Exhibition halls and visitor centres need a life-size female android that stands in one place, greets guests and presents exhibits. It gestures with waist, arms, hands, neck and face while recorded speech plays from its chest. Face, neck, forearms and hands must look and feel like skin. The rest should read as a robot in silver armour. It works indoors on finished floors that may not be drilled, and visitors stay behind a barrier.

An existing cabinet holds the power supply, the show computer and a stop button that cuts motor power but not logic power. One floor cable, 16 mm thick and 4 m long, brings both supplies, CAN, USB and audio. The existing show files drive 39 axes.

This is a premium product: looks and reliability count for more than cost. The maker is a small workshop for animated figures. So few are built that hard tooling rarely pays, and a handful of fitters assemble each figure by hand.

| Target | Limit |
|---|---|
| Yearly volume | 60 |
| Height, with hair | life-size, at most 2.0 m |
| Footprint on the floor | at most 0.70 m across |
| Mass | at most 65 kg |
| Driven axes | 39 |
| Motor supply | 24 V, 600 W |
| Load in either hand, arm stretched out | 0.2 kg |
| Arm from hanging to shoulder height | within 2 s |
| Eyelids from open to shut | within 0.15 s |
| Stability, standing free | 10° slope in any direction |
| Motor power cut | trunk, arms and head stay where they are |
| Duty | 8 h a day |

## Design

**What the figure has to carry**

I start with a mass budget, because it decides most drives. I estimate 1.8 kg for each upper arm with its shoulder drive, 1.1 kg for each forearm with hand, 2.5 kg for the head, 6 kg for the chest and about 55 kg in all. A real arm's proportions put the elbow 250 mm and the wrist 490 mm from the shoulder.

The worst case for a shoulder is the arm held level with 0.2 kg in the palm: 9.81 × (1.8 × 0.15 + 1.1 × 0.42 + 0.2 × 0.56) = 8.3 N m. With eight hours of shows a day, the drive must hold that at its continuous rating, not at its peak.

The 39 axes fall out as three in the waist, three in the neck, six in each arm, five in each hand and eleven in the face: eye pitch, two eye yaws, two lids, jaw, two brows, two mouth corners and a lip. The legs stay rigid.

**Standing free without a bolt in the floor**

A post behind the figure would be the simplest stand, but guests would see it. I hide the structure in the legs: two steel tubes of 32 × 3, bent to the stance, welded to flanges and joined at the hips by a 6 mm plate. A 25 × 2 tube has a third of the stiffness, so the figure would sway three times as far after every gesture. The fatigue of the welds has still to be worked out.

The base is a steel disc of 584 × 12, which weighs 25 kg. More base would help against tipping, but the mass limit leaves only 10 kg for it. A 20 mm plate adds 17 kg, and a 700 mm disc adds 11 kg; either passes 65 kg. At 10 mm thick the 700 mm disc adds only 5 kg, so the base must change to that, with its flat rear edge moved out by (700 − 584) / 2 = 58 mm too; how much more the figure then sways has to be worked out. The model still has the 584 × 12 disc, with its rear edge not yet moved. I estimate the centre of mass 510 mm up and 225 mm inside the line of the floor pads. A 10° slope moves it 510 × tan 10° = 90 mm. Stretched arms and a full bow take another 50 mm.

**A waist that holds without power**

Yaw has no weight to lift on a level floor, and on a 10° slope about 27 × sin 10° = 5 N m, so one 60 W module with 100:1 strain-wave gearing, rated at 14 N m, stands on the hip plate. Pitch is harder. Two stretched arms ask 17 N m, and a 15° bow adds 10 N m. A second such module in series would be overloaded even at its 20 N m peak, and a larger one would need a brake.

Instead, a steel cross on four flanged ball bearings carries the weight, and two screw actuators of 450 N stand in front of it, 40 mm ahead and 62 mm to each side. Together they pitch the trunk with 2 × 450 × 0.04 = 36 N m. The lever grows to 47 mm in the full bow, where the load is greatest. Against each other they roll it. The range needs about 22 mm of shortening and 17 mm of lengthening, within ±25 mm of stroke. Their screws lock themselves.

**Arms and hands**

I buy joint modules whole, with motor, 100:1 gear, output bearing, encoder and driver; only the wrist's makes do with Hall and index sensors, and has its driver on a board in the forearm. Sixty figures a year don't justify developing our own.

| Axis | Load, N m | Rated, N m |
|---|---|---|
| Shoulder pitch, roll | 8.3 | 9.5 |
| Arm twist, elbow | 2.4 | 4.5 |
| Forearm twist | 0.3 | 1.5 |
| Wrist | 0.4 | 0.6 |

Shoulder, twist and elbow modules have power-off brakes. The pitch module's crossed-roller bearing alone carries the arm; the roll fork has a further 6804 bearing opposite its output. Most links are aluminium 6061-T6, milled, turned or laser cut; the forearm's blade is folded from 4 mm steel. A pilot or dowel centres each module and a diamond pin clocks it.

For the fingers I consider cords from servos in the forearm. They would cross a wrist that bends 35° each way, and every wrist movement would pull the fingers. So each finger gets its own 36 N screw actuator in the palm. It works on a crank with a lever of 5.25 mm at its shortest, which gives 0.19 N m. A crossed link curls the fingertip. The steep screw drives back at 20 N, so a pushed finger gives way.

**Head, face and skin**

The three neck axes meet at one point, so the throat bends and twists about it. The head, 25° forward on a trunk bowed 15°, asks 2.5 × 9.81 × 0.07 × sin 40° = 1.1 N m. Stretching the throat takes perhaps 0.5 more, and a 10 W module gives 2.2. The roll module lies in the chest, where there is room, and works through two links.

Eyes, lids and jaw move through rigid links, because they must go both ways. Brows, mouth corners and lip are pulled by cords in guide tubes, and the skin draws them back. Ten miniature servos do this work, with a larger one for the jaw.

Only an elastomer moves like skin, so here a mould pays: platinum silicone of Shore 00-30, 2.2 to 2.4 mm thick over most of the face, neck and palms, and 1.6 mm round the finger links. The face snaps into the skull by eleven buttons, and its lip is bonded to the throat.

**Armour for sixty figures**

There are some forty different shells. Injection tools for all of them could never be paid off, and laid-up glass fibre would need moulds and much trimming. I have them sintered in PA12, which gives bosses, clamping ribs and relief at no extra tooling. Most of the large armour shells are 2.8 mm thick. Visible armour is filled and painted, and dark inner pieces are dyed. The leg shells clamp round the tubes with tapping screws; the shin shells are laid aslant to fit the printer.

**One cable up one leg**

The floor cable enters behind the left calf and climbs the tube to a fused power board under the hip plate. Two leads pass the waist to the controller in the chest, clipped on both sides of the joint so that no plug is pulled. From there leads run from module to module, with a free loop at each joint. At rated load the controller's branches draw 17.2 A and waist yaw 4 A, which makes 21.2 of the 25 A available. The controller shares out the peaks.

**Building and opening it**

The leg frames, hip plate and power board come first, then most of the leg and hip shells. Waist, chest frame, neck and the chest's armour follow, then the head, and the arms come last. Each hand is built on the bench, screwed on and plugged in; only then is its glove rolled on. For service the wig and skull cap come off, the five cords are untied from their servos, and the face unbuttons and folds down on its throat seam.

**Check against the brief**

- Volume: the tooling suits 60 a year, since only the skins need moulds; the fitters' hours are not costed.
- Height: met, 1.77 m with hair.
- Footprint: met, 584 × 560 mm; 700 mm across with the wider base, which may only be cut undersize.
- Mass: 55 kg by estimate, and 60 kg with the wider base; that is only 5 kg under the limit, so the first figure must be weighed.
- Axes: met, 39.
- Supply: met at rated load, 21.2 A or 509 W. Peaks depend on the controller, whose limits are still to be proved.
- 0.2 kg in the hand: met by the arm drives on estimated masses. The glove's resistance at the wrist and the grip are to be tested.
- Arm raised: met, 90° at 60°/s takes 1.5 s plus a short run-up.
- Eyelids: 50° at 500°/s takes 0.10 s; to be tested with the lid's load.
- 10° slope: met by estimate, with about 85 mm in hand; the wider base adds 58 mm.
- Power cut: self-locking screws hold waist pitch and roll. The brakes must be ordered for 8.3 N m at the shoulders and 2.4 N m at arm twist and elbows. Waist yaw, forearm twist, wrist and head rely on gear friction; to be tested. A gear that drives back, as the head's may at 1.1 N m, needs a brake, which the model lacks.
- Duty: to be tested; the lives of face servos and finger actuators must first be worked out.
- Skin: silicone covers face, neck, hands and the lower 134 of the forearm's 240 mm; the buyer must be asked about the armoured cuff over the rest.
- Speech: two 3 W loudspeakers in the chest; their loudness in a hall is untested.
- Cost: not costed.

Some weak spots stay open. A push of about 55 × 9.81 × 0.225 / 1.425 = 85 N at the shoulders tips the figure at rest, and less is enough in a bow, so the barrier is part of its safety. Before release the figure must get the wider base, which raises the push to about 60 × 9.81 × 0.283 / 1.425 = 117 N. A person can still exert that by accident, so it must also be braced whenever someone works inside the barrier, or it could fall on them; the brace isn't in the model yet. Near the ends of their ranges the arms can touch the body, and only the controller prevents it, so every show file must first be run on the model. The throat stretches by about 30% at the extremes, where its bonded seam must be cycled. Some finger leads bend on less than three diameters and need a wider way through the palm. The forearm drive, which the neck uses too, and the wrist drive are sized by the room in the arm, and a supplier for them has yet to be found.

design.py (build123d, millimetres) builds the pieces and their assembly, and ends with product, the parts list, where each made piece names the folder of its shop programs. Its other words: bodies: what moves as one, the first standing still; joins: how the copies of a body hold; joints: a tree, each at 0 in the pose drawn; loops: pins that close a linkage; couples: gears, screws, belts and cables; followers: pushed along until they touch; cables: drawn only; order: each copy with the way it comes from, and how far; show: about six seconds of the product at work; slings: cloth or cord fast to two bodies; bends: pressed aside as the other moves; limbs: a latch, tab or flap that bends as part of its piece; yearly: how many are made in a year; spec: the ratings, loads, sizes and flows of such a product; drives: what moves each axis; tools: tool points with their payload. Part 1 of 5:

FILE: design.py
"""Standing female android: a rigid leg stand, 39 driven axes, printed armour and silicone skin."""

import functools
import math
from contextlib import contextmanager
from itertools import accumulate

from build123d import *


CUT, KEEP = Mode.SUBTRACT, Mode.INTERSECT
UP, DOWN, FRONT, BACK, OUT, IN = (0, 0, 1), (0, 0, -1), (0, -1, 0), (0, 1, 0), (1, 0, 0), (-1, 0, 0)
BOTH = (1, -1)
FAR = 600

# ---------------------------------------------------------------- general sizes
WALL = 2.8  # armour
SKIN = 2.4  # on hands and neck; all skins are platinum silicone of Shore 00-30, with a modulus of 0.1 MPa
SEAM = 0.5  # between two half shells
RELIEF, PANEL, LINE_W = 1, 1.6, 0.8  # on the armour: the height of beads and recesses, that of raised panels, and the width of seam lines
SLIDE = 0.3  # on each side of a sintered link that swings in a fork
LEAD_IN = 0.4  # chamfer on bores and spigots
PRESS = 0.03  # on a pin that is pressed into metal
KNURL = 0.08  # on a knurled pin in plastic
NIP, BEARING_NIP = 0.02, 0.05  # a hole in plastic is reamed so much smaller: for a parallel pin; at the jaw's bearings
JOURNAL_FIT, SEAT_FIT = 0.01, -0.01  # m5 and K7 at ball bearings
AS_PRINTED = 0.35  # on a sintered hole that no reamer reaches, and in which a pin is to be free
STRETCH = 0.15  # by which a skin is smaller than what it is pulled over
PITCH = {2: 0.4, 2.5: 0.45, 3: 0.5, 4: 0.7, 5: 0.8, 8: 1.25}
CLEAR = {2: 2.4, 2.2: 2.5, 2.5: 2.9, 2.9: 3.3, 3: 3.4, 4: 4.5, 5: 5.5, 8: 9}
PILOT = {2.2: 1.7, 2.9: 2.3}  # for tapping screws in nylon
BEARINGS = {"6804": (20, 32, 7), "F6901": (12, 24, 6), "684": (4, 9, 4)}  # bore, outside, width
RIM_D, RIM_T = 26.5, 1.5  # the flange of an F6901
JOURNAL = {name: sizes[0] + JOURNAL_FIT for name, sizes in BEARINGS.items()}
BEARING_SEAT = {name: sizes[1] + SEAT_FIT for name, sizes in BEARINGS.items()}
TRUNNION_HOLE = JOURNAL["F6901"] - PRESS


def along(point, way):
    return Plane(point, z_dir=way).location


def spots(way, *points):
    """Places of screws or holes: the origin is where the head bears, z points out of the work."""
    return [along(p, way) for p in points]


def circle_of(diameter, count=4, start=45):
    return [(diameter / 2 * math.cos(a), diameter / 2 * math.sin(a)) for a in (math.radians(start + 360 * k / count) for k in range(count))]


# ---------------------------------------------------------------- base and legs
PAD_D, PAD_H, PAD_COUNT, PAD_INSET = 30, 3, 12, 16  # along the rim of the base
BASE_D, BASE_T, BASE_FLAT, BASE_AT = 584, 12, 268, (51, -62)
BASE_BREAK = 0.5  # chamfer on both edges of the rim
DECK = PAD_H + BASE_T
TUBE_D, TUBE_WALL, TUBE_BEND = 32, 3, 96
FLANGE_T = 10
FOOT_HOLES = [(x, y) for x in (-17.5, 17.5) for y in (-55, 25)]  # M8 on 35 x 80
HIP_HOLES = [(x, s * y) for x, y in ((-5, 38), (18, 22)) for s in BOTH]  # M8
BRIDGE_Z, BRIDGE_T = 1010, 6
BRIDGE_TOP = BRIDGE_Z + BRIDGE_T
HIP_BEND_Z = 925  # the tubes stand upright from here
KNEE_BEND = 36  # below the knee's centre
# side: ankle, knee, top of the thigh's axis, outward turn of the thigh
STANCE = {1: ((253, 50, 150), (140, -2, 592), (77, -6, 922), 8), -1: ((-157, -22, 150), (-133, -22, 609), (-136, -8, 939), 0)}
TUBE_LEAN = 0.07  # inward in the thigh, a mm of height
TRUNK_D, TRUNK_Y = 16, 26  # the supply cable, and its way behind the tube
TRUNK_INLET = ((0, TRUNK_Y, -270), (20, TRUNK_Y + 30, -380))  # through the left calf

BOOT = ((0, -41, 41, -134, 49, 1.8, 3.4, -50), (12, -42, 42, -133, 49, 1.8, 3.4, -50), (27, -41, 41, -117, 48, 1.75, 3.2, -42), (44, -38, 38, -86, 47, 1.75, 2.8, -22),
        (70, -34, 34, -62, 45, 1.75, 2.4, -8), (100, -31, 31, -44, 40, 1.8, 2.2, 0), (125, -28, 28, -32, 31, 2, 2.2, 0), (152, -22, 22, -23, 23, 2, 2, 0))
BOOT_RIB_Z = 62
TOE_CAP = [(60, -150), (60, -62), (0, -90)]
SHIN = ((-472, -38, 37, -42, 46, 2.2, 2.2, 0), (-435, -32, 32, -36, 39, 2.1, 2.2, 0), (-388, -27, 29, -31, 34, 2, 2.2, 0), (-333, -28, 34, -32, 40, 1.9, 2.2, 0),
        (-269, -36, 47, -37, 56, 1.8, 2.2, 4), (-196, -43, 58, -43, 72, 1.8, 2.2, 8), (-140, -43, 54, -47, 69, 1.8, 2.2, 8), (-90, -45, 48, -52, 58, 1.8, 2.3, 6), (-26, -49, 42, -58, 48, 1.8, 2.4, 4))
SHIN_LAY = Rot(42, 0, 0)  # the shells lie aslant to fit the printer
SHIN_TOP = [(-70, -62), (-47, -54), (-28, -30), (26, -30), (43, -52), (70, -60)]
SHIN_PLATE = [(30, -28), (19, -157, 8), (0, -164, 40)]
SHIN_FLUTES = {45: [(20, -64), (-9.5, -158), (-14, -232), (4, -148)], -45: [(-18, -64), (3, -158), (9.5, -232), (-16, -148)]}  # by the angle round the shin that each is sunk from
ANKLE_BEAD = [(-39, -471), (-24, -440, 31), (24, -440, 31), (39, -471)]
CUFF_ARCH = [(-36, -473), (-22, -443, 28), (22, -443, 28), (36, -473)]
CUFF_LAND = [(-9, -473), (-18, -468), (-25, -456), (-34, -448), (-34, -473)]  # from the side; a land blunts an edge that a cut from the front would leave sharp
KNEE_D, KNEE_W = 66, 42
KNEE_WAY_Z = 37  # the supply cable's way in the left knee is open behind from here up
THIGH = ((-10, -47, 46, -47, 50), (53, -47, 46, -52, 52), (117, -55, 51, -59, 61), (180, -69, 63, -67, 72), (245, -78, 76, -73, 80), (290, -80, 80, -73, 80),
         (335, -77, 64, -68, 72), (366, -72, 39, -61, 62), (388, -63, 16, -50, 50))
THIGH_TOP = [(-95, 262), (-70, 246, 12), (-52, 269), (-18, 315, 120), (0, 366), (80, 298), (95, 298)]
KNEE_ARCH = [(-44, -11), (-36, 54, 38), (36, 54, 38), (44, -11)]
KNEE_LAND = [(-9, -11), (-17, -6), (-28.5, 26), (-40, 38), (-40, -11)]
KNEE_BEAD = [(-49, -9), (-39, 58, 42), (39, 58, 42), (49, -9)]
THIGH_GROOVE = [(-34, 275), (-26.5, 240, 60), (-25.5, 150, 60), (-37, 112), (-41.5, 113), (-30, 151, 56), (-31, 239, 56), (-39, 275)]
THIGH_GROOVE_TURN = -15  # the angle round the thigh that it is cut from
GROIN = ((228, -71, 67, -66, 72), (250, -74, 72, -68, 75), (290, -75, 75, -67, 74), (335, -70, 66, -57, 61), (368, -65, 52, -45, 53), (400, -62, 36, -41, 50), (422, -58, 26, -38, 48))
GROIN_GAP = [(-20, -4), (44, -4), (44, 100), (-43, 100)]  # its open back, about the tube
CLAMP_X, CLAMP_H = 21, 16  # screws of the saddles that grip the tubes
TIE_Z = ((1, -235), (1, -135), (2, 155))  # limb and height of the ties that hold the supply cable to the left tube
CLAMP_Z = {"thigh": (95, 215), "knee": (32,), "shin": (-90, -180, -270)}

# ---------------------------------------------------------------- pelvis
PELVIS = Pos(-28, 0, 985) * Rot(0, 0, -7) * Rot(0, 10, 0)
PELVIS_PLATE = ((-78, ((20, -72), (30, -48), (95, -20), (95, 30))), (-20, ((26, -98), (38, -66), (100, -24), (100, 30))), (-10, ((31, -103), (64, -70), (104, -24), (104, 30))),
                (17, ((39, -108), (80, -70), (108, -24), (108, 30))), (45, ((36, -102), (80, -68), (108, -24), (108, 30))), (104, ((34, -90), (78, -62), (106, -22), (106, 30))))
PELVIS_EDGE = [(0, -77), (12, -77, 10), (29, -68, 6), (35, -22), (34, -8), (40, 17), (91, 40), (115, 58), (115, 99), (78, 99, 5), (36, 45), (0, 45)]
PELVIS_LAND = [(-70.5, -17), (-49, -78), (20, -78), (20, -17)]  # behind each flank of the crotch piece
PELVIS_LIP = [(0, -22), (21, -22), (29, -15), (27, -13.5), (20.5, -19.5), (0, -19.5)]  # under the slot
PELVIS_HOLES, PELVIS_SCOOP = ((-12, 88), (-12, 68)), (-22, 4.5, -4, 4)  # in each wing, and the recess that leads to each
HIP_DISC_D, HIP_DISC_T = 52, 18
HIP_DISCS = [Pos(s * 63, -78, -4) * Rot(0, 0, s * 12) * Rot(90, 0, 0) * Rot(0, 0, -90 + s * 48) for s in BOTH]
LOWER_BELLY = ((42, ((31, -96), (58, -72), (80, -30), (80, 20))), (92, ((40, -82), (70, -58), (90, -22), (90, 20))), (125, ((43, -72), (72, -52), (90, -20), (90, 20))))
BELLY_GAP_Z = 1086
LOWER_BELLY_STEP = [(36, 44), (43, 84), (58, 78), (100, 104), (100, 44)]
SEAT = ((-62, -95, 95, 0, 100, 2, 2.6, 50), (-35, -112, 112, 0, 122, 2, 2.8, 50), (10, -118, 118, 0, 130, 2, 2.8, 50), (55, -108, 108, 0, 118, 2, 2.6, 45), (92, -92, 92, 0, 98, 2, 2.4, 40))
GUARD = ((-2, -150, 0, -76, 76, 2, 2), (30, -150, 0, -75, 75, 2, 2), (88, -148, -8, -66, 66, 2.1, 2.1), (150, -134, -28, -50, 50, 2.3, 2.3), (205, -112, -52, -34, 34, 2.6, 2.6), (232, -102, -63, -27, 27, 2.8, 2.8))
GUARD_EDGE = [(6, -2), (-70, 89), (-67, 140, 200), (-71, 193, 200), (-80, 233), (6, 222)]
GUARD_BEAD = [(-66, 84), (-63, 140, 200), (-67, 193, 200), (-75, 229), (-90, 229), (-90, 84)]
GUARD_EYE, GUARD_LUG = (-6, 29), [(-1.5, 18), (-1.5, 40), (-11, 29, 3.5)]  # inside its lower tip
GUARD_FLUTE = [(-23, 216, 5), (-34, 150, 200), (-32, 96, 7), (-14, 96, 7), (-9, 216, 5)]
GUARD_AT = {1: Pos(163, -6, 904) * Rot(0, 3.5, 0), -1: Pos(-213, -8, 912) * Rot(0, 0, 180)}
GUARD_SCREWS = {1: spots(UP, *((99, y, BRIDGE_TOP + 4) for y in (44, 62))), -1: spots(UP, *((-133, y, BRIDGE_TOP + 4) for y in (-43, 27)))}  # a driver passes outside abdomen and chest frame
PELVIS_SCREWS = spots(UP, *((x, y, BRIDGE_TOP + 4) for x in (-62, -30) for y in (-56, -68)))
BELLY_SCREWS = spots(UP, (-66, -16, BRIDGE_TOP + 4), (14, -56, BRIDGE_TOP + 4))
SEAT_SCREWS = spots(UP, (-74, 84, BRIDGE_TOP + 4), (36, 82, BRIDGE_TOP + 4))
LEDGE_T = 9
POWER_BOARD = (76, 40, 68, 32)  # length, width and hole pitches
POWER_AT = Pos(-18, 70, BRIDGE_Z) * Rot(180, 0, 0)
BOARD_T, BOARD_LIFT = 1.6, 5
PLUG_H = 9  # the top of a board's plug
LEAD_HOLE, LEAD_HOLE_D = (34, 61), 22  # in the bridge
POST_X, POST_Y, POST_H, POST_FOOT = (17, 52), (45, 54), 14, 74  # the waist leads are clipped to a post beside that hole
POST_SCREWS = spots(UP, *((x, sum(POST_Y) / 2, BRIDGE_TOP + 4) for x in (57, 69)))
POST_CLIPS = {d: Plane((x, POST_Y[1], BRIDGE_TOP + 9), x_dir=way, z_dir=BACK).location for d, x, way in ((8, 46.5, IN), (6, 21.5, OUT))}  # by the size of the lead

# ---------------------------------------------------------------- joint modules but at the elbows
# Each is sold whole: brushless motor, 100:1 strain-wave gear, crossed-roller output bearing, absolute encoder and CAN driver.
# The wrist's is only a size 5 strain-wave gearhead on a 20 mm flat motor, with Hall and index sensors; its driver is on the hand board.
# rise: the output stands so far out of the case; circle, count, thread, dowel: its holes; front, rear, case_thread, case_dowel: those of the case.
MODULES = {
    "waist": dict(d=92, length=65, out=82, rise=4, pilot=50, circle=70, count=6, thread=5, dowel=6, front=0, rear=76, case_thread=5, case_dowel=6, watts=60, rated=14, peak=20, grams=1400),
    "shoulder": dict(d=58, length=54, out=44, rise=3, pilot=25, circle=36, count=6, thread=4, dowel=5, front=51, rear=44, case_thread=3, case_dowel=2.5, watts=40, rated=9.5, peak=15, grams=560),
    "arm": dict(d=46, length=54, out=26, rise=3, pilot=10, circle=18, count=4, thread=3, dowel=2.5, front=0, rear=36, case_thread=3, case_dowel=2.5, watts=20, rated=4.5, peak=6, grams=330),
    "small": dict(d=36, length=38, out=22, rise=3, pilot=8, circle=16, count=4, thread=3, dowel=2.5, front=30, rear=26, case_thread=3, case_dowel=2.5, watts=10, rated=2.2, peak=4, grams=140),
    "wrist": dict(d=24, length=29, out=16, rise=3, pilot=5, circle=11, count=4, thread=2, dowel=1.5, front=0, rear=16, case_thread=2, case_dowel=1.5, watts=5, rated=0.6, peak=1, grams=52),
}
SPIGOT = 2
DOWEL_L = {1.5: 5, 2.5: 6, 5: 10, 6: 12}  # ISO 2338; half of each stands out
DIAMOND_PLAY, DIAMOND_LAND = 0.04, 1 / 6  # a diamond pin's head is so much under its hole, and its lands are this share of it wide: the hole may lie 0.12 nearer or further
SOCKET_AT, SOCKET_PITCH, SOCKET_W, SOCKET_DEPTH = -0.65, 11, 7, 6  # two keyed sockets, wired through, for power and bus in and out
PLUG_BOOT_W, PLUG_BOOT_H, PLUG_BOOT_L = 9, 8, 8.5  # the right-angle boot of a plug, which lays its lead along the case
QUARTER = Rot(0, 0, 90)  # turns an output's dowel into the middle plane of a piece that serves both arms
ARM_LEAD_D, CLIP_REACH, CLIP_W, CLIP_T = 5, 4.5, 7, 0.8  # P-clips: from the screw to the lead's side, width, thickness
CLIPS = {5: "Cable clip", 6: "Signal clip", 8: "Supply clip"}

# ---------------------------------------------------------------- waist
WAIST_Z, WAIST_DROP = 1145, 60  # the cross, and the yaw flange below it
WAIST_ROLL = 0.9
WAIST_MODULE_AT = Pos(0, 0, WAIST_Z - WAIST_DROP - MODULES["waist"]["rise"])
CROSS, CROSS_T = 40, 22
FORK_IN, FORK_OUT, FORK_W, FORK_TIP = 21, 29, 32, 17
YOKE_T = 8
TRUNNION_D, TRUNNION_END, TRUNNION_COLLAR, CROSS_BORE_DEPTH, CLAMP_WASHER_T = 12, 5.8, 15.5, 7, 3
SUNK = BEARINGS["F6901"][2] - RIM_T  # how deep a flanged bearing lies in its seat
TRUNNION_GAP = FORK_OUT - SUNK - CROSS / 2  # from the cross to an inner ring
STRUT_X, STRUT_Y, STRUT_LOW, STRUT_HIGH = 62, -40, 1109, 1342  # ball ends of the tilt actuators
STRUT_D, STRUT_CASE, STRUT_EYE = 28, 140, 8
WASHER_T = 1  # spreads the lower ball's load on its lug
BELLY = ((1089, ((38, -76), (76, -52), (86, -18), (84, 30), (46, 62))), (1122, ((45, -82), (82, -52), (91, -18), (88, 32), (48, 66))),
         (1126, ((43, -76), (80, -50), (90, -18), (87, 32), (47, 65))), (1162, ((33, -66), (78, -46), (90, -18), (86, 32), (46, 62))))
BELLY_FRAME, BELLY_LAMES = [(32, 1127, 2), (23, 1160, 3)], (1099, 1136)
BELLY_DART = [(50, 1129), (57, 1094), (64, 1129)]
BELLY_LAND = [(-48, 1148), (-41.5, 1150), (-38.5, 1163), (-48, 1163)]  # at the outer edge of each push rod's window
BELLY_UPPER_SCREWS = spots(UP, *((s * 42, -5, WAIST_Z - WAIST_DROP + YOKE_T + 4) for s in BOTH))

# ---------------------------------------------------------------- chest
SHOULDER_X, SHOULDER_Z = 155, 1425
SIDE_X, SIDE_T = 82, 6  # inner face of a side plate
SIDE_OUT = SIDE_X + SIDE_T
CHEST_FLOOR, CHEST_FLOOR_T = 1192, 10
SIDE_PLATE = [(-22, 1190, 4), (24, 1190, 4), (38, 1204, 6), (44, 1290, 20), (65, 1356, 10), (65, 1414, 10), (38, 1442, 20), (24, 1470, 4), (-24, 1470, 4), (-32, 1440, 20),
              (-58, 1386, 10), (-58, 1304, 6), (-44, 1290, 6), (-42, 1204, 6)]
SIDE_WINDOW = [(-22, 1226, 8), (20, 1226, 8), (26, 1300, 20), (42, 1380, 8), (-22, 1380, 8)]
SPINE_Y, SPINE_T, SPINE_BAR_Z, FAN_Z = 53, 12, 1385, 1310
TAB_T = 3
MIDRIFF_SCREWS = spots(FRONT, *((x, -21, CHEST_FLOOR - WAIST_Z + 5) for x in (-36, 36)))
FLOOR_CLIPS = {d: Plane((x, 18, CHEST_FLOOR + CHEST_FLOOR_T / 2), x_dir=way, z_dir=BACK).location for d, x, way in ((8, 13, IN), (6, -13, OUT))}  # the waist leads again
FLOOR_SCREWS = spots(OUT, *((SIDE_OUT, y, CHEST_FLOOR + CHEST_FLOOR_T / 2) for y in (-11, 11)))
SPINE_SCREWS = spots(OUT, *((SIDE_OUT, SPINE_Y + SPINE_T / 2, SPINE_BAR_Z + z) for z in (-11, 11)))
FRAME_DOWEL = 6
FLOOR_DOWEL = spots(OUT, (SIDE_X, 0, CHEST_FLOOR + CHEST_FLOOR_T / 2))
SPINE_DOWEL = spots(OUT, (SIDE_X, SPINE_Y + SPINE_T / 2, SPINE_BAR_Z))
SIDE_CLIP = Plane((SIDE_X, -32, 1370), x_dir=(0, 2, 1), z_dir=IN).location  # the arm's lead hangs from here through the middle of the window
BREAST_SCREWS = spots(OUT, *((SIDE_OUT + TAB_T, -38, z) for z in (1358, 1396)))
BAND_SCREWS = spots(OUT, *((SIDE_OUT + TAB_T, -34, z) for z in (1268, 1281)))
BACK_SCREWS = spots(OUT, (SIDE_OUT + TAB_T, 33, 1262), (SIDE_OUT + TAB_T, 46, 1416))
RIB_X = 98
RIB_SCREWS = spots(OUT, *((RIB_X, y, 1212) for y in (-33, 29)))
COLLAR_SCREWS = spots(OUT, *((SIDE_OUT + 5, y, 1465) for y in (-13, 13)))
BAFFLE_Y, BAFFLE_FOOT_Y = -99, -58
BAFFLE_SCREWS = spots(FRONT, *((SIDE_X + SIDE_T / 2, BAFFLE_FOOT_Y - 3, z) for z in (1347, 1366)))  # outside the grille's outline
GRILLE_SCREWS = spots(BACK, *((s * x, BAFFLE_Y + 3, z) for s in BOTH for x, z in ((22, 1292), (72, 1301), (22, 1361))))
SPEAKER_D, SPEAKER_X, SPEAKER_Z = 50, 53, 1335
FAN, FAN_T, FAN_PITCH = 40, 10, 32
FAN_SCREWS = spots(BACK, *((s * FAN_PITCH / 2, SPINE_Y + SPINE_T + FAN_T, FAN_Z + s * FAN_PITCH / 2) for s in BOTH))
CONTROLLER = (116, 66, 66, 56)
CONTROLLER_AT = Pos(0, SPINE_Y, FAN_Z) * Rot(90, 0, 0)
BREAST = tuple((z, -a, a, front, 30, 2.6, 2, -42) for z, a, front in ((1288, 118, -131), (1310, 127, -134), (1335, 131, -135), (1362, 130, -131), (1385, 121, -117), (1410, 107, -97), (1436, 100, -73), (1460, 93, -55)))
BREAST_TOP = [(-140, 1455), (-50, 1455, 12), (-28, 1436, 8), (28, 1436, 8), (50, 1455, 12), (140, 1455)]
BREAST_HEM, BREAST_REAR = 1296, -45
BREAST_PANEL = [(97, 1297), (97, 1331), (123, 1371), (86, 1406), (65, 1364), (48, 1369.5, 40), (0, 1372)]  # the raised cups, and the rim round the grille
FLANK_Z, FLANK_H, FLANK_FRONT, FLANK_T = 1244, 33, -62, 2.4
FLANK_SCREWS = spots(OUT, *((SIDE_OUT + FLANK_T, -32, FLANK_Z + s * 7) for s in BOTH))
MIDRIFF_RIB_W, MIDRIFF_RIB_Z = 18, (59, 75)  # of each of the crossed ribs
GRILLE_EDGE = [(0, 1284), (46, 1284, 60), (93, 1299), (93, 1328, 36), (60, 1365, 50), (0, 1368)]
CELL_W, CELL_H, CELL_WEB, CELL_Z = 11, 8.6, 1.6, 1326  # honeycomb: from column to column, from row to row; its middle cell
CAMERA_W, CAMERA_H, CAMERA_T, LENS_UP, LENS_L = 14, 36, 6, 8, 12  # the lens lies so far above the case's middle, and ends so far from its back
CAMERA_AT = Pos(0, -116, CELL_Z + 3 * CELL_H - LENS_UP) * Rot(90, 0, 0)  # the lens ends 0.5 behind the middle of a cell, which leaves 75 x 60 degrees free
BAND = ((1218, ((45, -95), (66, -78), (92, -50), (92, 0))), (1235, ((47, -102), (70, -82), (98, -52), (98, 0))), (1238, ((46, -117), (72, -94), (100, -54), (100, 0))),
        (1284, ((47, -136), (92, -108), (117, -56), (117, 0))), (1296, ((47, -137), (95, -109), (121, -56), (121, 0))))
BAND_EDGE = [(0, 1210), (52, 1210), (59, 1223), (77, 1238), (102, 1262), (124, 1295.5), (88, 1295.5), (46, 1283, 60), (0, 1283)]
BAND_BEAD = [(0, 1238.5), (52, 1238.5, 20), (93, 1294), (89, 1294), (50.5, 1241.5, 17), (0, 1241.5)]
BAND_SEAM = [(-96, 1239), (-97, 1260), (-93.5, 1284), (-85.5, 1297)]  # its front edge, from the side
BAND_LAND = [(-74, 1233), (-82, 1238), (-61, 1263), (-55.5, 1274), (-50, 1282), (-50, 1233)]  # behind the lower edge
RIB = ((1160, ((38, -88), (64, -76), (RIB_X - 6, -46), (RIB_X - 6, 80))), (1190, ((38, -94), (68, -80), (RIB_X, -46), (RIB_X, 80))), (1230, ((38, -84), (68, -78), (RIB_X, -46), (RIB_X, 80))))
RIB_EDGE = [(0, 1183), (37, 1183), (45, 1163, 2), (96, 1193), (104, 1193), (104, 1221), (67, 1226, 2), (53, 1204), (0, 1204)]
RIB_WING = [(0, 1180), (34, 1180), (43, 1161), (104, 1161), (104, 1229), (69, 1229), (38, 1185.5), (0, 1185.5)]  # raised, with the lip that joins the two
BACK_COVER = tuple((z, -a, a, -40, back, 2, 3, 25) for z, a, back in ((1228, 96, 74), (1270, 101, 88), (1330, 105, 99), (1390, 107, 104), (1430, 106, 98), (1460, 98, 83)))
BACK_WING = [(99, 1278), (113, 1248, 2), (118, 1256), (115, 1305), (103, 1340)]  # shows under each arm
COLLAR = ((1461, ((51, -57), (108, -45), (110, 42), (52, 70))), (1479, ((54, -42), (109, -29), (110, 34), (50, 62))), (1504, ((50, -10), (67, -8), (67, 28), (50, 34))))

# ---------------------------------------------------------------- neck: its three axes meet at NECK
NECK = (0, 8, 1575)
NECK_POSE = (1, -7, 0)  # roll, yaw, pitch
THROAT_R, NECK_TOP, NECK_HEM = 45, 1570, 1464  # the throat is round about the yaw axis, and runs on inside the face
THROAT_LAP, NECK_BEAD = 8, 2  # the lip of the face that is bonded to it; the bead that hooks under the former
NECK_FORM = ((1426, -82, 82, -71, 76, 2.6, 2.4), (1454, -82, 82, -54, 76, 2.6, 2.4), (1470, -72, 72, -46, 75, 2.3, 2.4), (1486, -58, 58, -40, 74, 2.2, 2.4),
             (1506, -47, 47, -37, 73, 2.15, 2.6, 15), *((z, -THROAT_R, THROAT_R, NECK[1] - THROAT_R, back, 2, 2.9, NECK[1]) for z, back in ((1526, 73), (1590, 74))))
FORMER_Z = (1467, 1498)
FORMER_SCREWS = spots(BACK, *((0, SPINE_Y + SPINE_T + 4, z) for z in (1474, 1490)))
SPINE_CLIP = Plane((-3.5, SPINE_Y, 1432), x_dir=OUT, z_dir=FRONT).location  # the face lead hangs between this clip and the next
HEAD_CLIP_AT = (-23, 0)  # on a tongue of the head bracket
CRADLE_Y, CRADLE_T = 35, 5  # behind the neck's centre
CRADLE_NOSE = 16
SPOT_D, SPOT_DEPTH = 28, 0.5  # spot faces for the flanges of the roll bearings
ROLL_LAND = (SPINE_Y + SPOT_DEPTH, SPINE_Y + SPINE_T - SPOT_DEPTH)  # both are measured from the plate's back, within 0.03, so the bearings keep their end play
ROLL_SPACER_T = ROLL_LAND[1] - ROLL_LAND[0] - 2 * SUNK
NECK_TRUNNION_L = ROLL_LAND[1] + RIM_T - NECK[1] - CRADLE_Y - 0.2  # ends inside the rear bearing, so that the washer clamps the ring
YAW_DROP = 27  # the yaw flange below it
ROLL_ARM, LINK_T = 24, 3

# ---------------------------------------------------------------- head, about NECK
HEAD = ((-45, -8, 8, -76, -60, 2, 2, -68), (-42, -18, 18, -82, -42, 2, 2, -62), (-33, -32, 32, -85, -12, 2.05, 2, -46), (-20, -46, 46, -86, 20, 2.15, 2, -32), (-4, -57, 57, -87, 48, 2.25, 2, -20),
        (20, -64, 64, -87, 68, 2.5, 2.2, -12), (48, -68, 68, -86, 82, 2.7, 2.4, -5), (68, -69, 69, -85, 88, 2.7, 2.4, 0), (92, -70, 70, -87, 91, 2.6, 2.4, 0),
        (120, -68, 68, -85, 89, 2.4, 2.4, 0), (148, -57, 57, -69, 76, 2.2, 2.2, 2), (168, -37, 37, -43, 52, 2, 2, 4), (177, -12, 12, -11, 20, 2, 2, 4))
FACE_T, SKULL_T, FACE_EDGE = 2.2, 2.5, 22
EYE_X, EYE_Y, EYE_Z, EYE_R, IRIS_D = 32.5, -62, 68, 14, 14
LID_IN, LID_OUT, LID_EDGE = EYE_R + 0.5, EYE_R + 1.5, 17
LID_HUB_D, LID_HUB_X, LID_EAR_T = 5.4, 17.2, 1.2  # a lid's outer pivot, from the eye's centre
MOUTH_Z, MOUTH_W = -5.5, 40
NOSTRIL_R, NOSTRIL_AT = 3.2, (7.5, -94, 20)
WIG = ((-61, -108, 108, -48, 110, 2.6, 2.3, 14), (0, -108, 108, -63, 115, 2.7, 2.3, 12), (50, -104, 104, -84, 114, 2.6, 2.3, 8), (92, -97, 97, -98, 109, 2.4, 2.2, 4),
       (130, -83, 83, -92, 100, 2.2, 2.2, 3), (165, -59, 59, -68, 78, 2.1, 2.1, 4), (184, -34, 34, -39, 47, 2, 2, 4), (191, -11, 11, -9, 18, 2, 2, 4))
FRINGE = [(68, -70), (63, 20, 150), (64, 66, 40), (54, 90), (44, 92), (41, 118), (37, 91), (27, 90), (21, 132), (18, 91), (8, 88), (6, 104), (3, 88), (-8, 88), (-16, 90), (-20, 140), (-29, 93), (-36, 91),
          (-39, 120), (-44, 92), (-54, 90), (-64, 66, 40), (-63, 20, 150), (-68, -70)]
HEAD_PLATE_Z, HEAD_PLATE_T, SERVO_PLATE_Z, SERVO_PLATE_T = 41, 3, 122, 2
SERVO_HOLES, SERVO_HOLE_D = {s: (s * 20, -21.5) for s in BOTH}, 14  # pass the servo leads with their plugs
FLOOR_TOP = HEAD_PLATE_Z + HEAD_PLATE_T + 3
HEAD_SCREWS = spots(UP, *((x, y, FLOOR_TOP) for x in (-9, 9) for y in (-7, 7)))
SKULL_LUG_X, SKULL_LUG_Y, SKULL_LUG_H = 41, -8, 9
SKULL_SCREWS = spots(BACK, *((s * SKULL_LUG_X, SKULL_LUG_Y + 3, HEAD_PLATE_Z + HEAD_PLATE_T + SKULL_LUG_H / 2) for s in BOTH))  # driven from behind, with the skull cap off
KEEPER_Z = 54
KEEPER_SCREW = spots(UP, (0, EYE_Y, KEEPER_Z + 2))
STUD_D, CHIN_STUDS = 5, [(s * 11, -19) for s in BOTH]  # button the chin's skin into the jaw
BUTTON_D, BUTTON_BARB, BUTTON_HEAD, BUTTON_SEAT_D = 6, 0.8, 3, 10  # moulded on the face
BUTTONS = spots(BACK, (0, -81, 94), *((s * x, y, z) for s in BOTH for x, y, z in ((15, -77, 120), (40, -63, 116), (48, -58, 97), (12, -79, 43), (42, -66, 42))))  # their seats inside the skull
CAP_SCREWS = spots(DOWN, *((x, 67.5, HEAD_PLATE_Z) for x in (-13, 13)))
PILLAR_X, PILLAR_Y = 22.6, (1.1, 29.7)
SERVO_PLATE_SCREWS = spots(UP, *((s * PILLAR_X, y, SERVO_PLATE_Z + SERVO_PLATE_T) for s in BOTH for y in PILLAR_Y))
FACE_BOARD = (68, 42, 54, 34)
FACE_BOARD_AT = Pos(0, -49, HEAD_PLATE_Z) * Rot(180, 0, 0)
# servos: case length and width, length over the ears, ear holes along and across, case above and below the ears, axis from the end, collar, spline, top of the horn; stall torque in N m
MICRO = dict(case=22.8, width=12.2, ears=32.3, pitch=27.8, across=0, up=6.8, down=15.9, axis=6.1, collar=4, boss=11.6, spline=4.8, top=15, screw=2.2, reach=(7.5, 12), stall=0.3)
STANDARD = dict(case=40.4, width=20, ears=54.5, pitch=48, across=10, up=10, down=26.7, axis=10.1, collar=1.6, boss=13, spline=5.9, top=16.6, screw=2.9, reach=(14,), stall=1.8)
EAR_T, HORN_T = 2.5, 2.5
FACE_LINK_T, FACE_PIN_D, PIN_STEP_D, PIN_HEAD_D, PIN_HEAD_T, EYE_PIN_L, PLAY = 1, 2, 2.5, 3.8, 0.8, 10, 0.2
FACE_PIN_EYE, LINK_EYE, STEP_L = FACE_PIN_D + 0.1, PIN_STEP_D + 0.1, 1.5
EYE_EAR_T, STALK_T, JAW_HUB_T = 3, 3, 4
GAZE_ARM, LID_ARM, JAW_ARM = 7.5, 12, 14
GAZE_REACH, LID_SERVO_Y, REAR_SERVO_Y = 32, 10, 46  # where the servos' axes lie
LID_LEVER_X, LID_ANGLE, NOD_LEVER_X, NOD_ANGLE = 13.1, 65, -1.6, 60
JAW_AT, JAW_X, JAW_SERVO_Z, JAW_ANGLE = (-15, 15), 49.4, 65, 129
CORD_SERVOS = {"lip": (5, -14, 0), "left brow": (13, 15.4, 180), "right brow": (-13, 15.4, 0), "left mouth corner": (12, 44, 180), "right mouth corner": (-12, 44, 0)}
CORD_SWING = 40  # of a horn, from the skin at rest
CORD_RIB_Y, CORD_RIB_T = -31, 6  # the rib under the crown, where the guide tubes begin
CORD_Z, GUIDE_D = SERVO_PLATE_Z + SERVO_PLATE_T + MICRO["top"] + 2.5, 1.6
# x in the rib; x and z where the tube ends in the skull's front; the anchor in the skin, with its turn and its tilt
CORD_GUIDES = {"lip": (-7, (0, 13), (0, -85.5, 2), 0, 0),
               **{f"{hand} {name}": (s * rib, (s * out[0], out[1]), (s * at[0], *at[1:]), s * turn, tilt) for s, hand in ((1, "left"), (-1, "right"))
                  for name, rib, out, at, turn, tilt in (("brow", 25, (28, 104), (28, -81.4, 92), 18, 6), ("mouth corner", 40, (32, 11), (23, -81.7, 2), 21, 4))}}
ANCHOR_D, ANCHOR_T = 8, 0.5  # mesh tabs in the skin, which the cords are tied to
ANCHORS = {name: Pos(at) * Rot(0, 0, turn) * Rot(tilt - 90, 0, 0) for name, (_, _, at, turn, tilt) in CORD_GUIDES.items()}

# ---------------------------------------------------------------- arms: drawn for the left one, hanging
TO_TWIST, TO_ELBOW, TO_FOREARM, TO_WRIST = 98, 152, 74, 166
ARM_POSE = {1: (0, 14, 30, 91, 28, 23), -1: (0, 17, 29, 88, 28, 16)}
CAP_POSE = {1: -1.25, -1: 0.05}
HUB_L, HUB_PILOT, HUB_DOWEL_Y = 26, 8, 10
BLOCK_X, BLOCK_T, CHEEK_T = -44, 10, 6
YOKE_Z = -33
BLOCK_CLIP = Plane((BLOCK_X + BLOCK_T / 2, MODULES["shoulder"]["length"] / 2 + CHEEK_T, 0), x_dir=IN, z_dir=BACK).location
CAP_HINGE, CAP_LUG, CAP_PIN = (-14, 60), 12, 3
CAP_EYE, BRACKET_EYE = (3, 48), (-35, 43)  # for the elastic that holds the cap down
CAP_BRACKET_SCREWS = spots(UP, *((BLOCK_X + BLOCK_T / 2, y, 24) for y in (-15, 15)))
SHIELD_T, SHIELD_EDGE = 1.6, [(-13, 29, 2), (-20, 17, 8), (-28, 11, 3), (-27, -14, 24), (-8, -26, 14), (19, -26, 14), (19, 29, 18)]
SHIELD_Y = -MODULES["shoulder"]["length"] / 2 - MODULES["shoulder"]["rise"] - CHEEK_T
SHIELD_SCREWS = spots(FRONT, *((x, SHIELD_Y - SHIELD_T, z) for x, z in ((-20.5, -7.5), (0, -22))))
STAY_Y, STAY_T = 34, 7
STAY_SCREWS = spots(BACK, *((x, STAY_Y + STAY_T, YOKE_Z - YOKE_T / 2) for x in (-6, 6)))
UPPER_COVER = ((-TO_TWIST + 0.5, -34, 34, -35, 34, 2.4, 2.4), (-70, -35, 35, -39, 37, 2.7, 2.6), (-40, -36, 36, -44, 40, 3.3, 3), (-15, -36, 36, -45, 40, 3.6, 3), (10, -34, 34, -44, 40, 3.6, 3))
UPPER_COVER_TOP = [(-50, -52), (-20, -42), (-7, -30, 20), (-6, -4, 8), (10, 8, 6), (26, 4), (50, -12)]
UPPER_COVER_FACET = [(-17, -30), (-7, -28), (3, -90), (-12, -70)]
COVER_HOLE_D = 5
UPPER_COVER_HOLES, LOWER_COVER_HOLES = ((-39, -80), (-148, -86)), ((-42, -28), (-112, -58))  # angle and height
UPPER_COVER_SCREWS = spots(OUT, *((25, y, YOKE_Z - YOKE_T / 2) for y in (-22, 22)))
LOWER_COVER = ((-127, -29, 29, -28, 31, 2.3, 2.5), (-90, -31, 31, -31, 32, 2.3, 2.4), (-45, -33, 33, -33, 33, 2.4, 2.4), (-0.5, -34, 34, -35, 34, 2.4, 2.4))
ARM_TUBE_D, ARM_TUBE_BORE, ARM_COLLAR_D, ARM_TUBE_L = 30, 25, 44, 119
ARM_NECK, ARM_COLLAR_T, ARM_TUBE_FLOOR = 20, 8, 6
LOWER_COVER_SCREWS = [Rot(0, 0, a) * s for a, z in ((-118, -ARM_NECK - ARM_COLLAR_T / 2), (-20, ARM_COLLAR_T / 2 - ARM_TUBE_L), (-160, ARM_COLLAR_T / 2 - ARM_TUBE_L)) for s in spots(OUT, (ARM_COLLAR_D / 2 + 3, 0, z))]
ARM_TIE_AT = Pos(0, 0, -72) * Rot(0, 0, 15)
ELBOW_LEAD_D = 4  # from the twist module on, the lead feeds only elbow, forearm and hand
ELBOW_GAP, ELBOW_T, FOREARM_FLOOR = 27, 6, 18.5
ELBOW_CHEEK_T, ELBOW_CHEEK = 7, [(FOREARM_FLOOR, -ELBOW_GAP - ELBOW_T), (FOREARM_FLOOR, -ELBOW_GAP), (23.5, -10, 20), (23.5, 23.5, 23)]
ELBOW_CIRCLE = 37
ELBOW_SCREWS = spots(DOWN, *((x, y, ELBOW_GAP) for x, y in circle_of(ELBOW_CIRCLE)))
ELBOW_DOWELS = spots(DOWN, *((s * ELBOW_CIRCLE / 2, 0, ELBOW_GAP + ELBOW_T) for s in BOTH))
CUFF = ((-106, -35, 35, -35, 35, 2, 2), (-88, -34.5, 34.5, -34.5, 34.5, 2, 2), (-60, -32, 32, -32, 32, 2.1, 2.1), (-22, -31, 31, -30, 31, 2.3, 2.3))
CUFF_EAR, CUFF_BAND_Z = (35, -58), -86
ELBOW_GUARD_W, ELBOW_GUARD_Y, ELBOW_GUARD_FOOT = 20, 29, -44  # its seat on the cuff
ELBOW_GUARD = [(ELBOW_GUARD_Y, ELBOW_GUARD_FOOT), (32, ELBOW_GUARD_FOOT), (39, -14, 20), (40, 29, 1.5), (36, 29, 1.5), (34, -12, 20), (ELBOW_GUARD_Y, CUFF[-1][0])]
ELBOW_GUARD_SCREWS = spots(BACK, *((0, ELBOW_GUARD_Y + 3, z) for z in (-39.5, -25.5)))
CUFF_SCREWS = spots(BACK, *((x, FOREARM_FLOOR + 5, -ELBOW_GAP - ELBOW_T / 2) for x in (-4, 4)))
BLADE_Y, BLADE_T, BLADE_ROOT_W, BLADE_W, BLADE_BEND, BLADE_TOE = 15.5, 4, 28, 22, 4, -12
BLADE_SCREWS = spots(BACK, *((0, BLADE_Y + BLADE_T + 2, z) for z in (-48, -104)))
FORMER_BOSS = [(3.5, 0), (3.5, 2.3), (4.5, 2.3), (4.5, 20)]  # half of it, from the blade; its foot passes between the wrist's screws
HAND_BOARD = (96, 24, 89, 15)
HAND_BOARD_AT = Plane((0, BLADE_Y, -84), x_dir=UP, z_dir=FRONT).location
SHOULDER_CAP = ((-48, ((-30, -30), (57, -30), (65, -16))), (-2, ((-30, -50), (40, -50), (57, -24))), (19, ((-30, -50), (32, -50), (52, -24))), (77, ((-30, -26), (-19, -26), (-13, -14))))
CAP_RIM = [(-24, 29), (36, -6), (53, -46), (61, -46), (42, 1, 12), (-24, 36)]
CAP_EDGE = [(-21, 77), (-19, 27), (38, -3, 8), (57, -47), (80, -47), (80, 77)]

# ---------------------------------------------------------------- hands: x to the fingertips, z out of the back, the left thumb at -y
ALONG_X = Plane((0, 0, 0), x_dir=BACK, z_dir=OUT).location
GLOVE = ((-154, -29, 29, -29, 29, 2, 2), (-126, -30.5, 30.5, -30, 30, 2, 2), (-94, -30.5, 30.5, -27.5, 27.5, 2.2, 2.2), (-54, -28, 28, -23, 23, 2.5, 2.5), (-20, -26, 26, -19.5, 19.5, 2.8, 2.8),
         (-4, -26, 26, -18, 18, 3.2, 3.2), (12, -28.5, 28.5, -19, 17.5, 3, 3.2), (26, -33, 32, -20.5, 16.5, 2.6, 3), (44, -38, 37, -19.5, 14, 2.8, 4), (64, -38.5, 39.5, -15, 12.6, 3.5, 4.6),
         (83, -37, 39.5, -11.5, 12.6, 5.4, 5.4), (91, -35, 37.5, -9, 10.1, 4.8, 4.8), (96, -31, 34, -4.5, 4.5, 3.5, 3.5))
WRIST_REACH, KNUCKLE_REACH = 22, 10  # the glove bends over so much to each side of a joint
WEB_DROOP = 25  # of the webs between the fingers
THENAR = ((-66, -3, 5, -6, 2), (-52, -9.5, 9.5, -10, 9), (-40, -13, 12.5, -13, 13.5, 2.6, 2.6), (-18, -13.5, 13.5, -14, 14, 2.6, 2.6), (-2, -11.8, 11.8, -11.5, 12.2, 2.6, 2.6), (9, -10.4, 10.4, -10.4, 10.6, 2.2, 2.2))
KNUCKLES = Pos(84, 2, 0) * Rot(0, 0, 4)
THUMB_AT = Pos(62, -44, -13) * Rot(0, 0, -23) * Rot(0, 3, 0) * Rot(58, 0, 0)
FINGER_PITCH = 17.5
FINGERS = {"Finger": (37, 23, 18, 8.3), "Middle finger": (40, 27, 19, 8.3), "Little finger": (28, 18, 16, 8), "Thumb": (32, 16, 18, 9.4)}  # three links, radius
DIGITS = {"index": "Finger", "middle": "Middle finger", "ring": "Finger", "little": "Little finger", "thumb": "Thumb"}
FINGER_POSE = {1: (12, 38, 40, 36, 12), -1: (14, 42, 40, 14, 10)}
FINGER_SKIN, BONE_PLAY, TIP_R, TIP_W, BONE_W, SLIT = 1.6, 0.4, 5.1, 5, 9.4, 1.6
CROSS_ARM, ANCHOR_ANGLE, TIP_ANGLE = 4, -121, 139  # the crossed link's pins
FINGER_BEND = 80
CRANK_ANGLE, CRANK_ARM, CRANK_R, ROOT_R = 130, 7, 2.3, 6.4  # the first link's crank and its hub
PUSH_FORCE, PUSH_PIVOT = 36, (-38.7, 6.2)  # a finger's actuator: newtons, and the pin that it swings on
PUSHER = (3.2, 29.2, 10, -9.5, 2.5)  # its case, about that pin: from, to, width, bottom, top
PUSHER_EYE_R, PUSHER_EYE_W, PUSHER_LEAD_Z, PUSH_ROD_D, PUSH_ROD_L, PUSH_ROD_FLAT = 2.2, 3, -6, 3, 27, 1.2
BED_Z, BED_TOP, BED_FRONT, CLEVIS_R, CLEVIS_W = -7, -4.5, -9, 2.7, 8.6  # the palm's trough for each actuator
TROUGH = [(PUSH_PIVOT[0] - CLEVIS_R, BED_Z), (BED_FRONT, BED_Z), (0, -6.2, 2), (3.2, -2, 2), (3.2, 3.2, 3), (PUSH_PIVOT[0] - CLEVIS_R, 3.2)]
THUMB_RIB = (-19, -0.5)  # along the wrist plate the thumb's upper rib is lower: as far as x, and its top
PALM_W, THUMB_W = 67.6, 16  # over the troughs
FINGER_PIN, CROSS_PIN, PIN_PLAY, PIN_POINT = 2, 1.5, 0.1, 0.3
LONG_PINS = {"Knuckle pin": 67, "Actuator pin": 61}
E_CLIP, E_GROOVE_W, E_SLOT_W = (1.5, 4, 0.4), 0.45, 0.8  # DIN 6799: groove, outside, thickness; its slot in the palm
WRIST_PLATE_T, WRIST_HUB_D, TONGUE_W, TONGUE_L = 3, 20, 12, 43
BULKHEAD = (18, 22)  # of the palm, from the wrist


# ================================================================ features
def moved(place, places):
    return [place * p for p in places]


def symmetric(half):
    """A whole outline from the corners of its +u half."""
    return [*half, *((-c[0], *c[1:]) for c in half[::-1] if c[0])]


def pair_of(corners):
    """An outline, and its mirror image across u = 0."""
    return [[(s * u, *rest) for u, *rest in corners] for s in BOTH]


def on(axis, u, v, w):
    return Vector({"x": (w, u, v), "y": (u, w, v), "z": (u, v, w)}[axis])

def outline(axis, at, corners):
    """A sketch square to an axis, from corners (u, v) or (u, v, radius)."""
    points, ends = [on(axis, c[0], c[1], at) for c in corners], []
    for k, corner in enumerate(corners):
        here = points[k]
        if len(corner) < 3:
            ends.append((here,))
            continue
        a, b = (points[k - 1] - here).normalized(), (points[(k + 1) % len(points)] - here).normalized()
        half = math.radians(a.get_angle(b)) / 2
        leg, rise = corner[2] / math.tan(half), corner[2] / math.sin(half) - corner[2]
        ends.append((here + a * leg, here + (a + b).normalized() * rise, here + b * leg))
    edges = []
    for end, after in zip(ends, ends[1:] + ends[:1]):
        if len(end) == 3:
            edges.append(Edge.make_three_point_arc(*end))
        if (after[0] - end[-1]).length > 1e-6:
            edges.append(Edge.make_line(end[-1], after[0]))
    return Face(Wire(edges))


def rectangle(u0, u1, v0, v1, *radius):
    return [(u, v, *radius) for u, v in ((u0, v0), (u1, v0), (u1, v1), (u0, v1))]


def prism(axis, low, high, corners):
    return Solid.extrude(outline(axis, low, corners), on(axis, 0, 0, high - low))


def box(x0, x1, y0, y1, z0, z1):
    return prism("z", z0, z1, rectangle(x0, x1, y0, y1))


def rod(d, start, end):
    along = Vector(end) - Vector(start)
    return Solid.make_cylinder(d / 2, along.length, Plane(start, z_dir=along))


def ball(r, centre=(0, 0, 0), pole=UP):
    return Solid.make_sphere(r, Plane(centre, z_dir=pole))


def pad(axis, low, high, corners, mode=Mode.ADD):
    """Extrudes a sketch along an axis."""
    extrude(outline(axis, low, corners), amount=abs(high - low), dir=on(axis, 0, 0, math.copysign(1, high - low)), mode=mode)


def disc(axis, low, high, d, *centres, mode=Mode.ADD):
    """Round bosses or bores along an axis."""
    add([rod(d, on(axis, *c, low), on(axis, *c, high)) for c in centres or [(0, 0)]], mode=mode)


def arm_between(axis, low, high, a, b, ra, rb, mode=Mode.ADD):
    """A lever with a round end at each of two centres."""
    gap = math.dist(a, b)
    along, spread = math.atan2(b[1] - a[1], b[0] - a[0]), math.acos((ra - rb) / gap)
    rim = lambda c, r, t: on(axis, c[0] + r * math.cos(along + t), c[1] + r * math.sin(along + t), low)
    edges = [Edge.make_three_point_arc(rim(a, ra, spread), rim(a, ra, math.pi), rim(a, ra, -spread)), Edge.make_line(rim(a, ra, -spread), rim(b, rb, -spread)),
             Edge.make_three_point_arc(rim(b, rb, -spread), rim(b, rb, 0), rim(b, rb, spread)), Edge.make_line(rim(b, rb, spread), rim(a, ra, spread))]
    extrude(Face(Wire(edges)), amount=abs(high - low), dir=on(axis, 0, 0, math.copysign(1, high - low)), mode=mode)


def turned(profile):
    """A solid of revolution about z from corners (r, z)."""
    return Solid.revolve(outline("y", 0, profile), 360, Axis.Z)


def spin(profile, mode=Mode.ADD):
    revolve(outline("y", 0, profile), Axis.Z, mode=mode)


def holes(places, d, depth, above=0):
    add(moved_solid(places, rod(d, (0, 0, above), (0, 0, -depth))), mode=CUT)


def moved_solid(places, solid):
    return [solid.moved(p) for p in places]


def counterbore(d, depth, head_d, above):
    """A screw's hole and the room for its head, about the face that the head bears on."""
    return rod(CLEAR[d], (0, 0, 0.5), (0, 0, -depth - 0.01)) + rod(head_d, (0, 0, above), (0, 0, 0))


def screw_holes(places, d, depth, above=0.5):
    holes(places, CLEAR[d], depth + 0.01, above)


def bore(place, d, depth, lead_in=LEAD_IN):
    """A fitting hole with a chamfered mouth."""
    add(turned([(0, 0), (d / 2 + lead_in, 0), (d / 2, -lead_in), (d / 2, -depth), (0, -depth)]).moved(place), mode=CUT)


def countersunk(places, d, depth):
    """ISO 10642 seats."""
    r, head = CLEAR[d] / 2, 1.12 * d
    add(moved_solid(places, turned([(0, 0), (head, 0), (r, r - head), (r, -depth), (0, -depth)])), mode=CUT)


def tapped(places, d, grip, depth):
    """Blind threads that begin a grip below the head; the tap drill runs on by three pitches."""
    core, end = (d - PITCH[d]) / 2, grip + depth + 3 * PITCH[d]
    add(moved_solid(places, turned([(0, -grip), (d / 2, -grip), (d / 2, -grip - depth), (core, -grip - depth), (core, -end), (0, -end - 0.6 * core)])), mode=CUT)


# ================================================================ sculpted bodies
def even(rows, step):
    """Rows at even steps, on curves that pass through the given ones and never overshoot them."""
    runs = [math.hypot(b[0] - a[0], max(abs(v - u) for u, v in zip(a[1:5], b[1:5]))) for a, b in zip(rows, rows[1:])]
    rates = [[(v - u) / h for u, v in zip(a, b)] for a, b, h in zip(rows, rows[1:], runs)]
    slopes = [rates[0], *([2 * p * q / (p + q) if p * q > 0 else 0 for p, q in zip(a, b)] for a, b in zip(rates, rates[1:])), rates[-1]]
    marks, count, out = [0, *accumulate(runs)], max(round(sum(runs) / step), 5), []
    for i in range(count + 1):
        s = i * marks[-1] / count
        k = min(sum(m <= s for m in marks), len(runs)) - 1
        t, h = (s - marks[k]) / runs[k], runs[k]
        out.append([(1 + 2 * t) * (1 - t) ** 2 * a + t * (1 - t) ** 2 * h * p + t * t * (3 - 2 * t) * b + t * t * (t - 1) * h * q
                    for a, b, p, q in zip(rows[k], rows[k + 1], slopes[k], slopes[k + 1])])
    return out


@functools.cache
def form(rows, wall=0, sculpt=None, step=20, count=24, crowd=0):
    """A smooth solid along z through rows (z, x0, x1, y0, y1, fullness in front, fullness behind, y of the widest line); the last three may be left off.
    Fullness 2 is an ellipse. With wall: the body that lies so far inside, and runs out at both ends. sculpt moves each point; crowd gathers the points in front."""
    rows = even([(*r[:5], *(r[5:7] or (2.2, 2.2)), r[7] if len(r) > 7 else (r[3] + r[4]) / 2) for r in rows], step)
    sections = []
    for k, (z, *sides, n_front, n_back, mid) in enumerate(rows):
        a, b = rows[max(k - 1, 0)], rows[min(k + 1, len(rows) - 1)]
        x0, x1, y0, y1 = (v + sign * wall * min(math.hypot(1, (b[i + 1] - a[i + 1]) / (b[0] - a[0])), 2.2) for i, (v, sign) in enumerate(zip(sides, BOTH * 2)))
        z += 0.2 * max(wall, 0) * ((k == len(rows) - 1) - (k == 0))
        points = []
        for j in range(count):
            turn = 2 * math.pi * j / count - math.pi
            u, v = math.sin(turn - crowd * math.sin(turn)), -math.cos(turn - crowd * math.sin(turn))
            n = n_front if v < 0 else n_back
            r = (abs(u) ** n + abs(v) ** n) ** (-1 / n)
            point = ((x0 + x1) / 2 + (x1 - x0) / 2 * u * r, mid + (mid - y0 if v < 0 else y1 - mid) * v * r, z)
            points.append(Vector(sculpt(*point) if sculpt else point))
        sections.append(Wire([Edge.make_spline(points, periodic=True, parameters=list(range(count + 1)))]))
    return Solid.make_loft(sections)


def bump(value, centre, width):
    return math.exp(-((value - centre) / width) ** 2)


def ramp(value, start, end):
    t = min(max((value - start) / (end - start), 0), 1)
    return t * t * (3 - 2 * t)


def inset(corners, wall):
    """A counter-clockwise polygon, moved in by a wall."""
    out = []
    for a, b, c in zip(corners[-1:] + corners[:-1], corners, corners[1:] + corners[:1]):
        p, q = (Vector(u[1] - v[1], v[0] - u[0]).normalized() for u, v in ((a, b), (b, c)))
        shift = (p + q) * (wall / (1 + p.dot(q)))
        out.append((b[0] + shift.X, b[1] + shift.Y))
    return out


def facets(rows, wall=0, whole=symmetric):
    """A creased solid along z through rows (z, corners of the +x half from front to back)."""
    past = lambda k: 0.2 * wall * ((k == len(rows) - 1) - (k == 0))
    return Solid.make_loft([outline("z", z + past(k), inset(whole(list(half)), wall)).outer_wire() for k, (z, half) in enumerate(rows)], ruled=True)


def bevelled(panel, height):
    """A raised panel or a recess, with a slope all round its curved face."""
    return panel.solid().chamfer(1.5 * height, None, panel.faces().filter_by(GeomType.BSPLINE).sort_by(SortBy.AREA)[-1].edges())


def right_hand(part):
    """The right-hand copy of a left-hand piece."""
    return mirror(part, Plane.XZ)


# ================================================================ bought parts
def screw_size(spec):
    d, length = spec.split()[1].lstrip("M").split("x")
    return float(d), float(length)


def make_screw(spec):
    kind, (d, length) = spec.split()[0], screw_size(spec)
    r, tip = d / 2, 0.12 * d
    head = {"ISO4762": [(0.75 * d + 0.45, 0), (0.75 * d + 0.45, 0.9 * d), (0.65 * d + 0.45, d), (0, d)],
            "ISO7380": [(0.95 * d, 0), (0.95 * d, 0.12 * d), (0.75 * d, 0.38 * d), (0.42 * d, 0.55 * d), (0, 0.55 * d)],
            "ISO10642": [(1.12 * d, 0), (0, 0)],
            "TAPPING": [(0.95 * d, 0), (0.95 * d, 0.5 * d), (0.62 * d, 0.83 * d), (0, 0.83 * d)]}[kind]
    point = [(0, -length), (0.1 * d, -length), (r, 0.8 * d - length)] if kind == "TAPPING" else [(0, -length), (r - tip, -length), (r, tip - length)]
    top = head[-1][1]
    with BuildPart() as screw:
        spin([*point, (r, -0.62 * d if kind == "ISO10642" else 0), *head])
        if kind == "TAPPING":
            add([box(-0.5 * d, 0.5 * d, -0.1 * d, 0.1 * d, 0.4 * d, d).moved(Rot(0, 0, a)) for a in (0, 90)], mode=CUT)
        else:
            pad("z", top - (0.55 if kind == "ISO4762" else 0.35) * d, top, circle_of((0.9 if kind == "ISO4762" else 0.72) * d, 6), CUT)
    return screw.part


def make_dowel(d, length):
    with BuildPart() as pin:
        Cylinder(d / 2, length, align=(Align.CENTER, Align.CENTER, Align.MIN))
        chamfer(pin.edges().filter_by(GeomType.CIRCLE), d / 10)
    return pin.part


def make_diamond_pin(d):
    """A round shank, and a head that is relieved along x and bears on two lands across it."""
    length, land = DOWEL_L[d], DIAMOND_LAND * d / 2
    r, lead = (d - DIAMOND_PLAY) / 2, d / 10
    edge = math.sqrt(r ** 2 - land ** 2)
    with BuildPart() as pin:
        spin([(0, 0), (d / 2 - lead, 0), (d / 2, lead), (d / 2, length / 2), (r, length / 2), (r, length - lead), (r - lead, length), (0, length)])
        for corners in pair_of([(land, d), (land, edge), (d / 3, 0), (land, -edge), (land, -d), (d, -d), (d, d)]):
            pad("z", length / 2, length, corners, CUT)
    return pin.part


def make_sleeve(bore, d, length):
    with BuildPart() as sleeve:
        spin(rectangle(bore / 2, d / 2, 0, length))
    return sleeve.part


def make_grommet(hole, panel):
    r, lip = hole / 2, 1.5
    with BuildPart() as grommet:
        spin([(r - 2, -lip), (r + 1, -lip), (r + 2, 0), (r, 0), (r, panel), (r + 2, panel), (r + 1, panel + lip), (r - 2, panel + lip)])
    return grommet.part


def make_cable_tie(tube_d, cable_d):
    """Drawn tight round a tube and the cable behind it."""
    r, cable, strap, half = tube_d / 2 - 0.1, cable_d / 2 - 0.1, 1.3, 2.4
    with BuildPart() as tie:
        arm_between("z", -half, half, (0, 0), (0, r + cable), r + strap, cable + strap)
        add(box(-3.5, 3.5, -r - 4, -r + 1, -3.5, 3.5))
        arm_between("z", -4, 4, (0, 0), (0, r + cable), r, cable, CUT)
    return tie.part


def clip_eye(d):
    return d / 2 + CLIP_REACH, d / 2 + CLIP_T


def make_cable_clip(d):
    """Lies on z = 0 about its screw; the lead runs along y, and is squeezed by 0.2."""
    with BuildPart() as clip:
        add(box(-CLIP_W / 2, clip_eye(d)[0], -CLIP_W / 2, CLIP_W / 2, 0, 2 * CLIP_T))
        disc("y", -CLIP_W / 2, CLIP_W / 2, d + 2 * CLIP_T, clip_eye(d))
        disc("y", -CLIP_W / 2, CLIP_W / 2, d - 0.2, clip_eye(d), mode=CUT)
        disc("z", 0, 2 * CLIP_T, CLEAR[3], mode=CUT)
    return clip.part


def make_bearing_ring(name, outer):
    r0, r3, width = BEARINGS[name][0] / 2, BEARINGS[name][1] / 2, BEARINGS[name][2]
    r1, r2, c = r0 + 0.32 * (r3 - r0), r3 - 0.32 * (r3 - r0), 0.25
    with BuildPart() as ring:
        spin([(r1 + 0.1, c), (r2, c), (r2, 0), (r3 - c, 0), (r3, c), (r3, width - c), (r3 - c, width), (r2, width), (r2, width - c), (r1 + 0.1, width - c)] if outer else
             [(r0, c), (r0 + c, 0), (r1, 0), (r1, width), (r0 + c, width), (r0, width - c)])
        if outer and name == "F6901":
            spin(rectangle(r2, RIM_D / 2, width - RIM_T, width))
    return ring.part


def make_floor_pad():
    with BuildPart() as foot:
        spin([(0, -PAD_H), (0.42 * PAD_D, -PAD_H), (PAD_D / 2, 0), (0, 0)])
    return foot.part


def out_screws(kind, grip):
    m = MODULES[kind]
    return spots(UP, *((x, y, m["rise"] + grip) for x, y in circle_of(m["circle"], m["count"], 30 if m["count"] == 6 else 45)))


def front_screws(kind, grip):
    return spots(UP, *((x, y, grip) for x, y in circle_of(MODULES[kind]["front"]) if x))


def rear_screws(kind, grip):
    m = MODULES[kind]
    pattern = [p for p in circle_of(m["rear"], 6, 0) if abs(p[1]) > 1] if kind == "waist" else circle_of(m["rear"])
    return spots(DOWN, *((x, y, -m["length"] - grip) for x, y in pattern))


def module_threads(kind, output):
    """Places, diameter and depth of the tapped holes in a module's output or case."""
    d = MODULES[kind]["thread" if output else "case_thread"]
    return out_screws(kind, 0) if output else front_screws(kind, 0) + rear_screws(kind, 0), d, 2 * d + 2


def output_dowel(kind):
    """A diamond pin clocks a link to the encoder's zero; x runs along the line from the pilot."""
    m = MODULES[kind]
    return spots(UP, (m["circle"] / 2, 0, m["rise"]))


def case_dowels(kind, face="rear"):
    """A dowel locates the case on the piece that holds it, and a diamond pin clocks it; x runs along the line between them."""
    m = MODULES[kind]
    if face == "front":
        return spots(UP, *((s * m["front"] / 2, 0, 0) for s in BOTH if m["front"]))
    return spots(DOWN, *((s * round(0.35 * m["rear"]), 0, -m["length"]) for s in BOTH))


def dowel_holes(places, d, grip):
    """Reamed through the piece that goes on over the dowels."""
    holes(places, d, 0, grip)
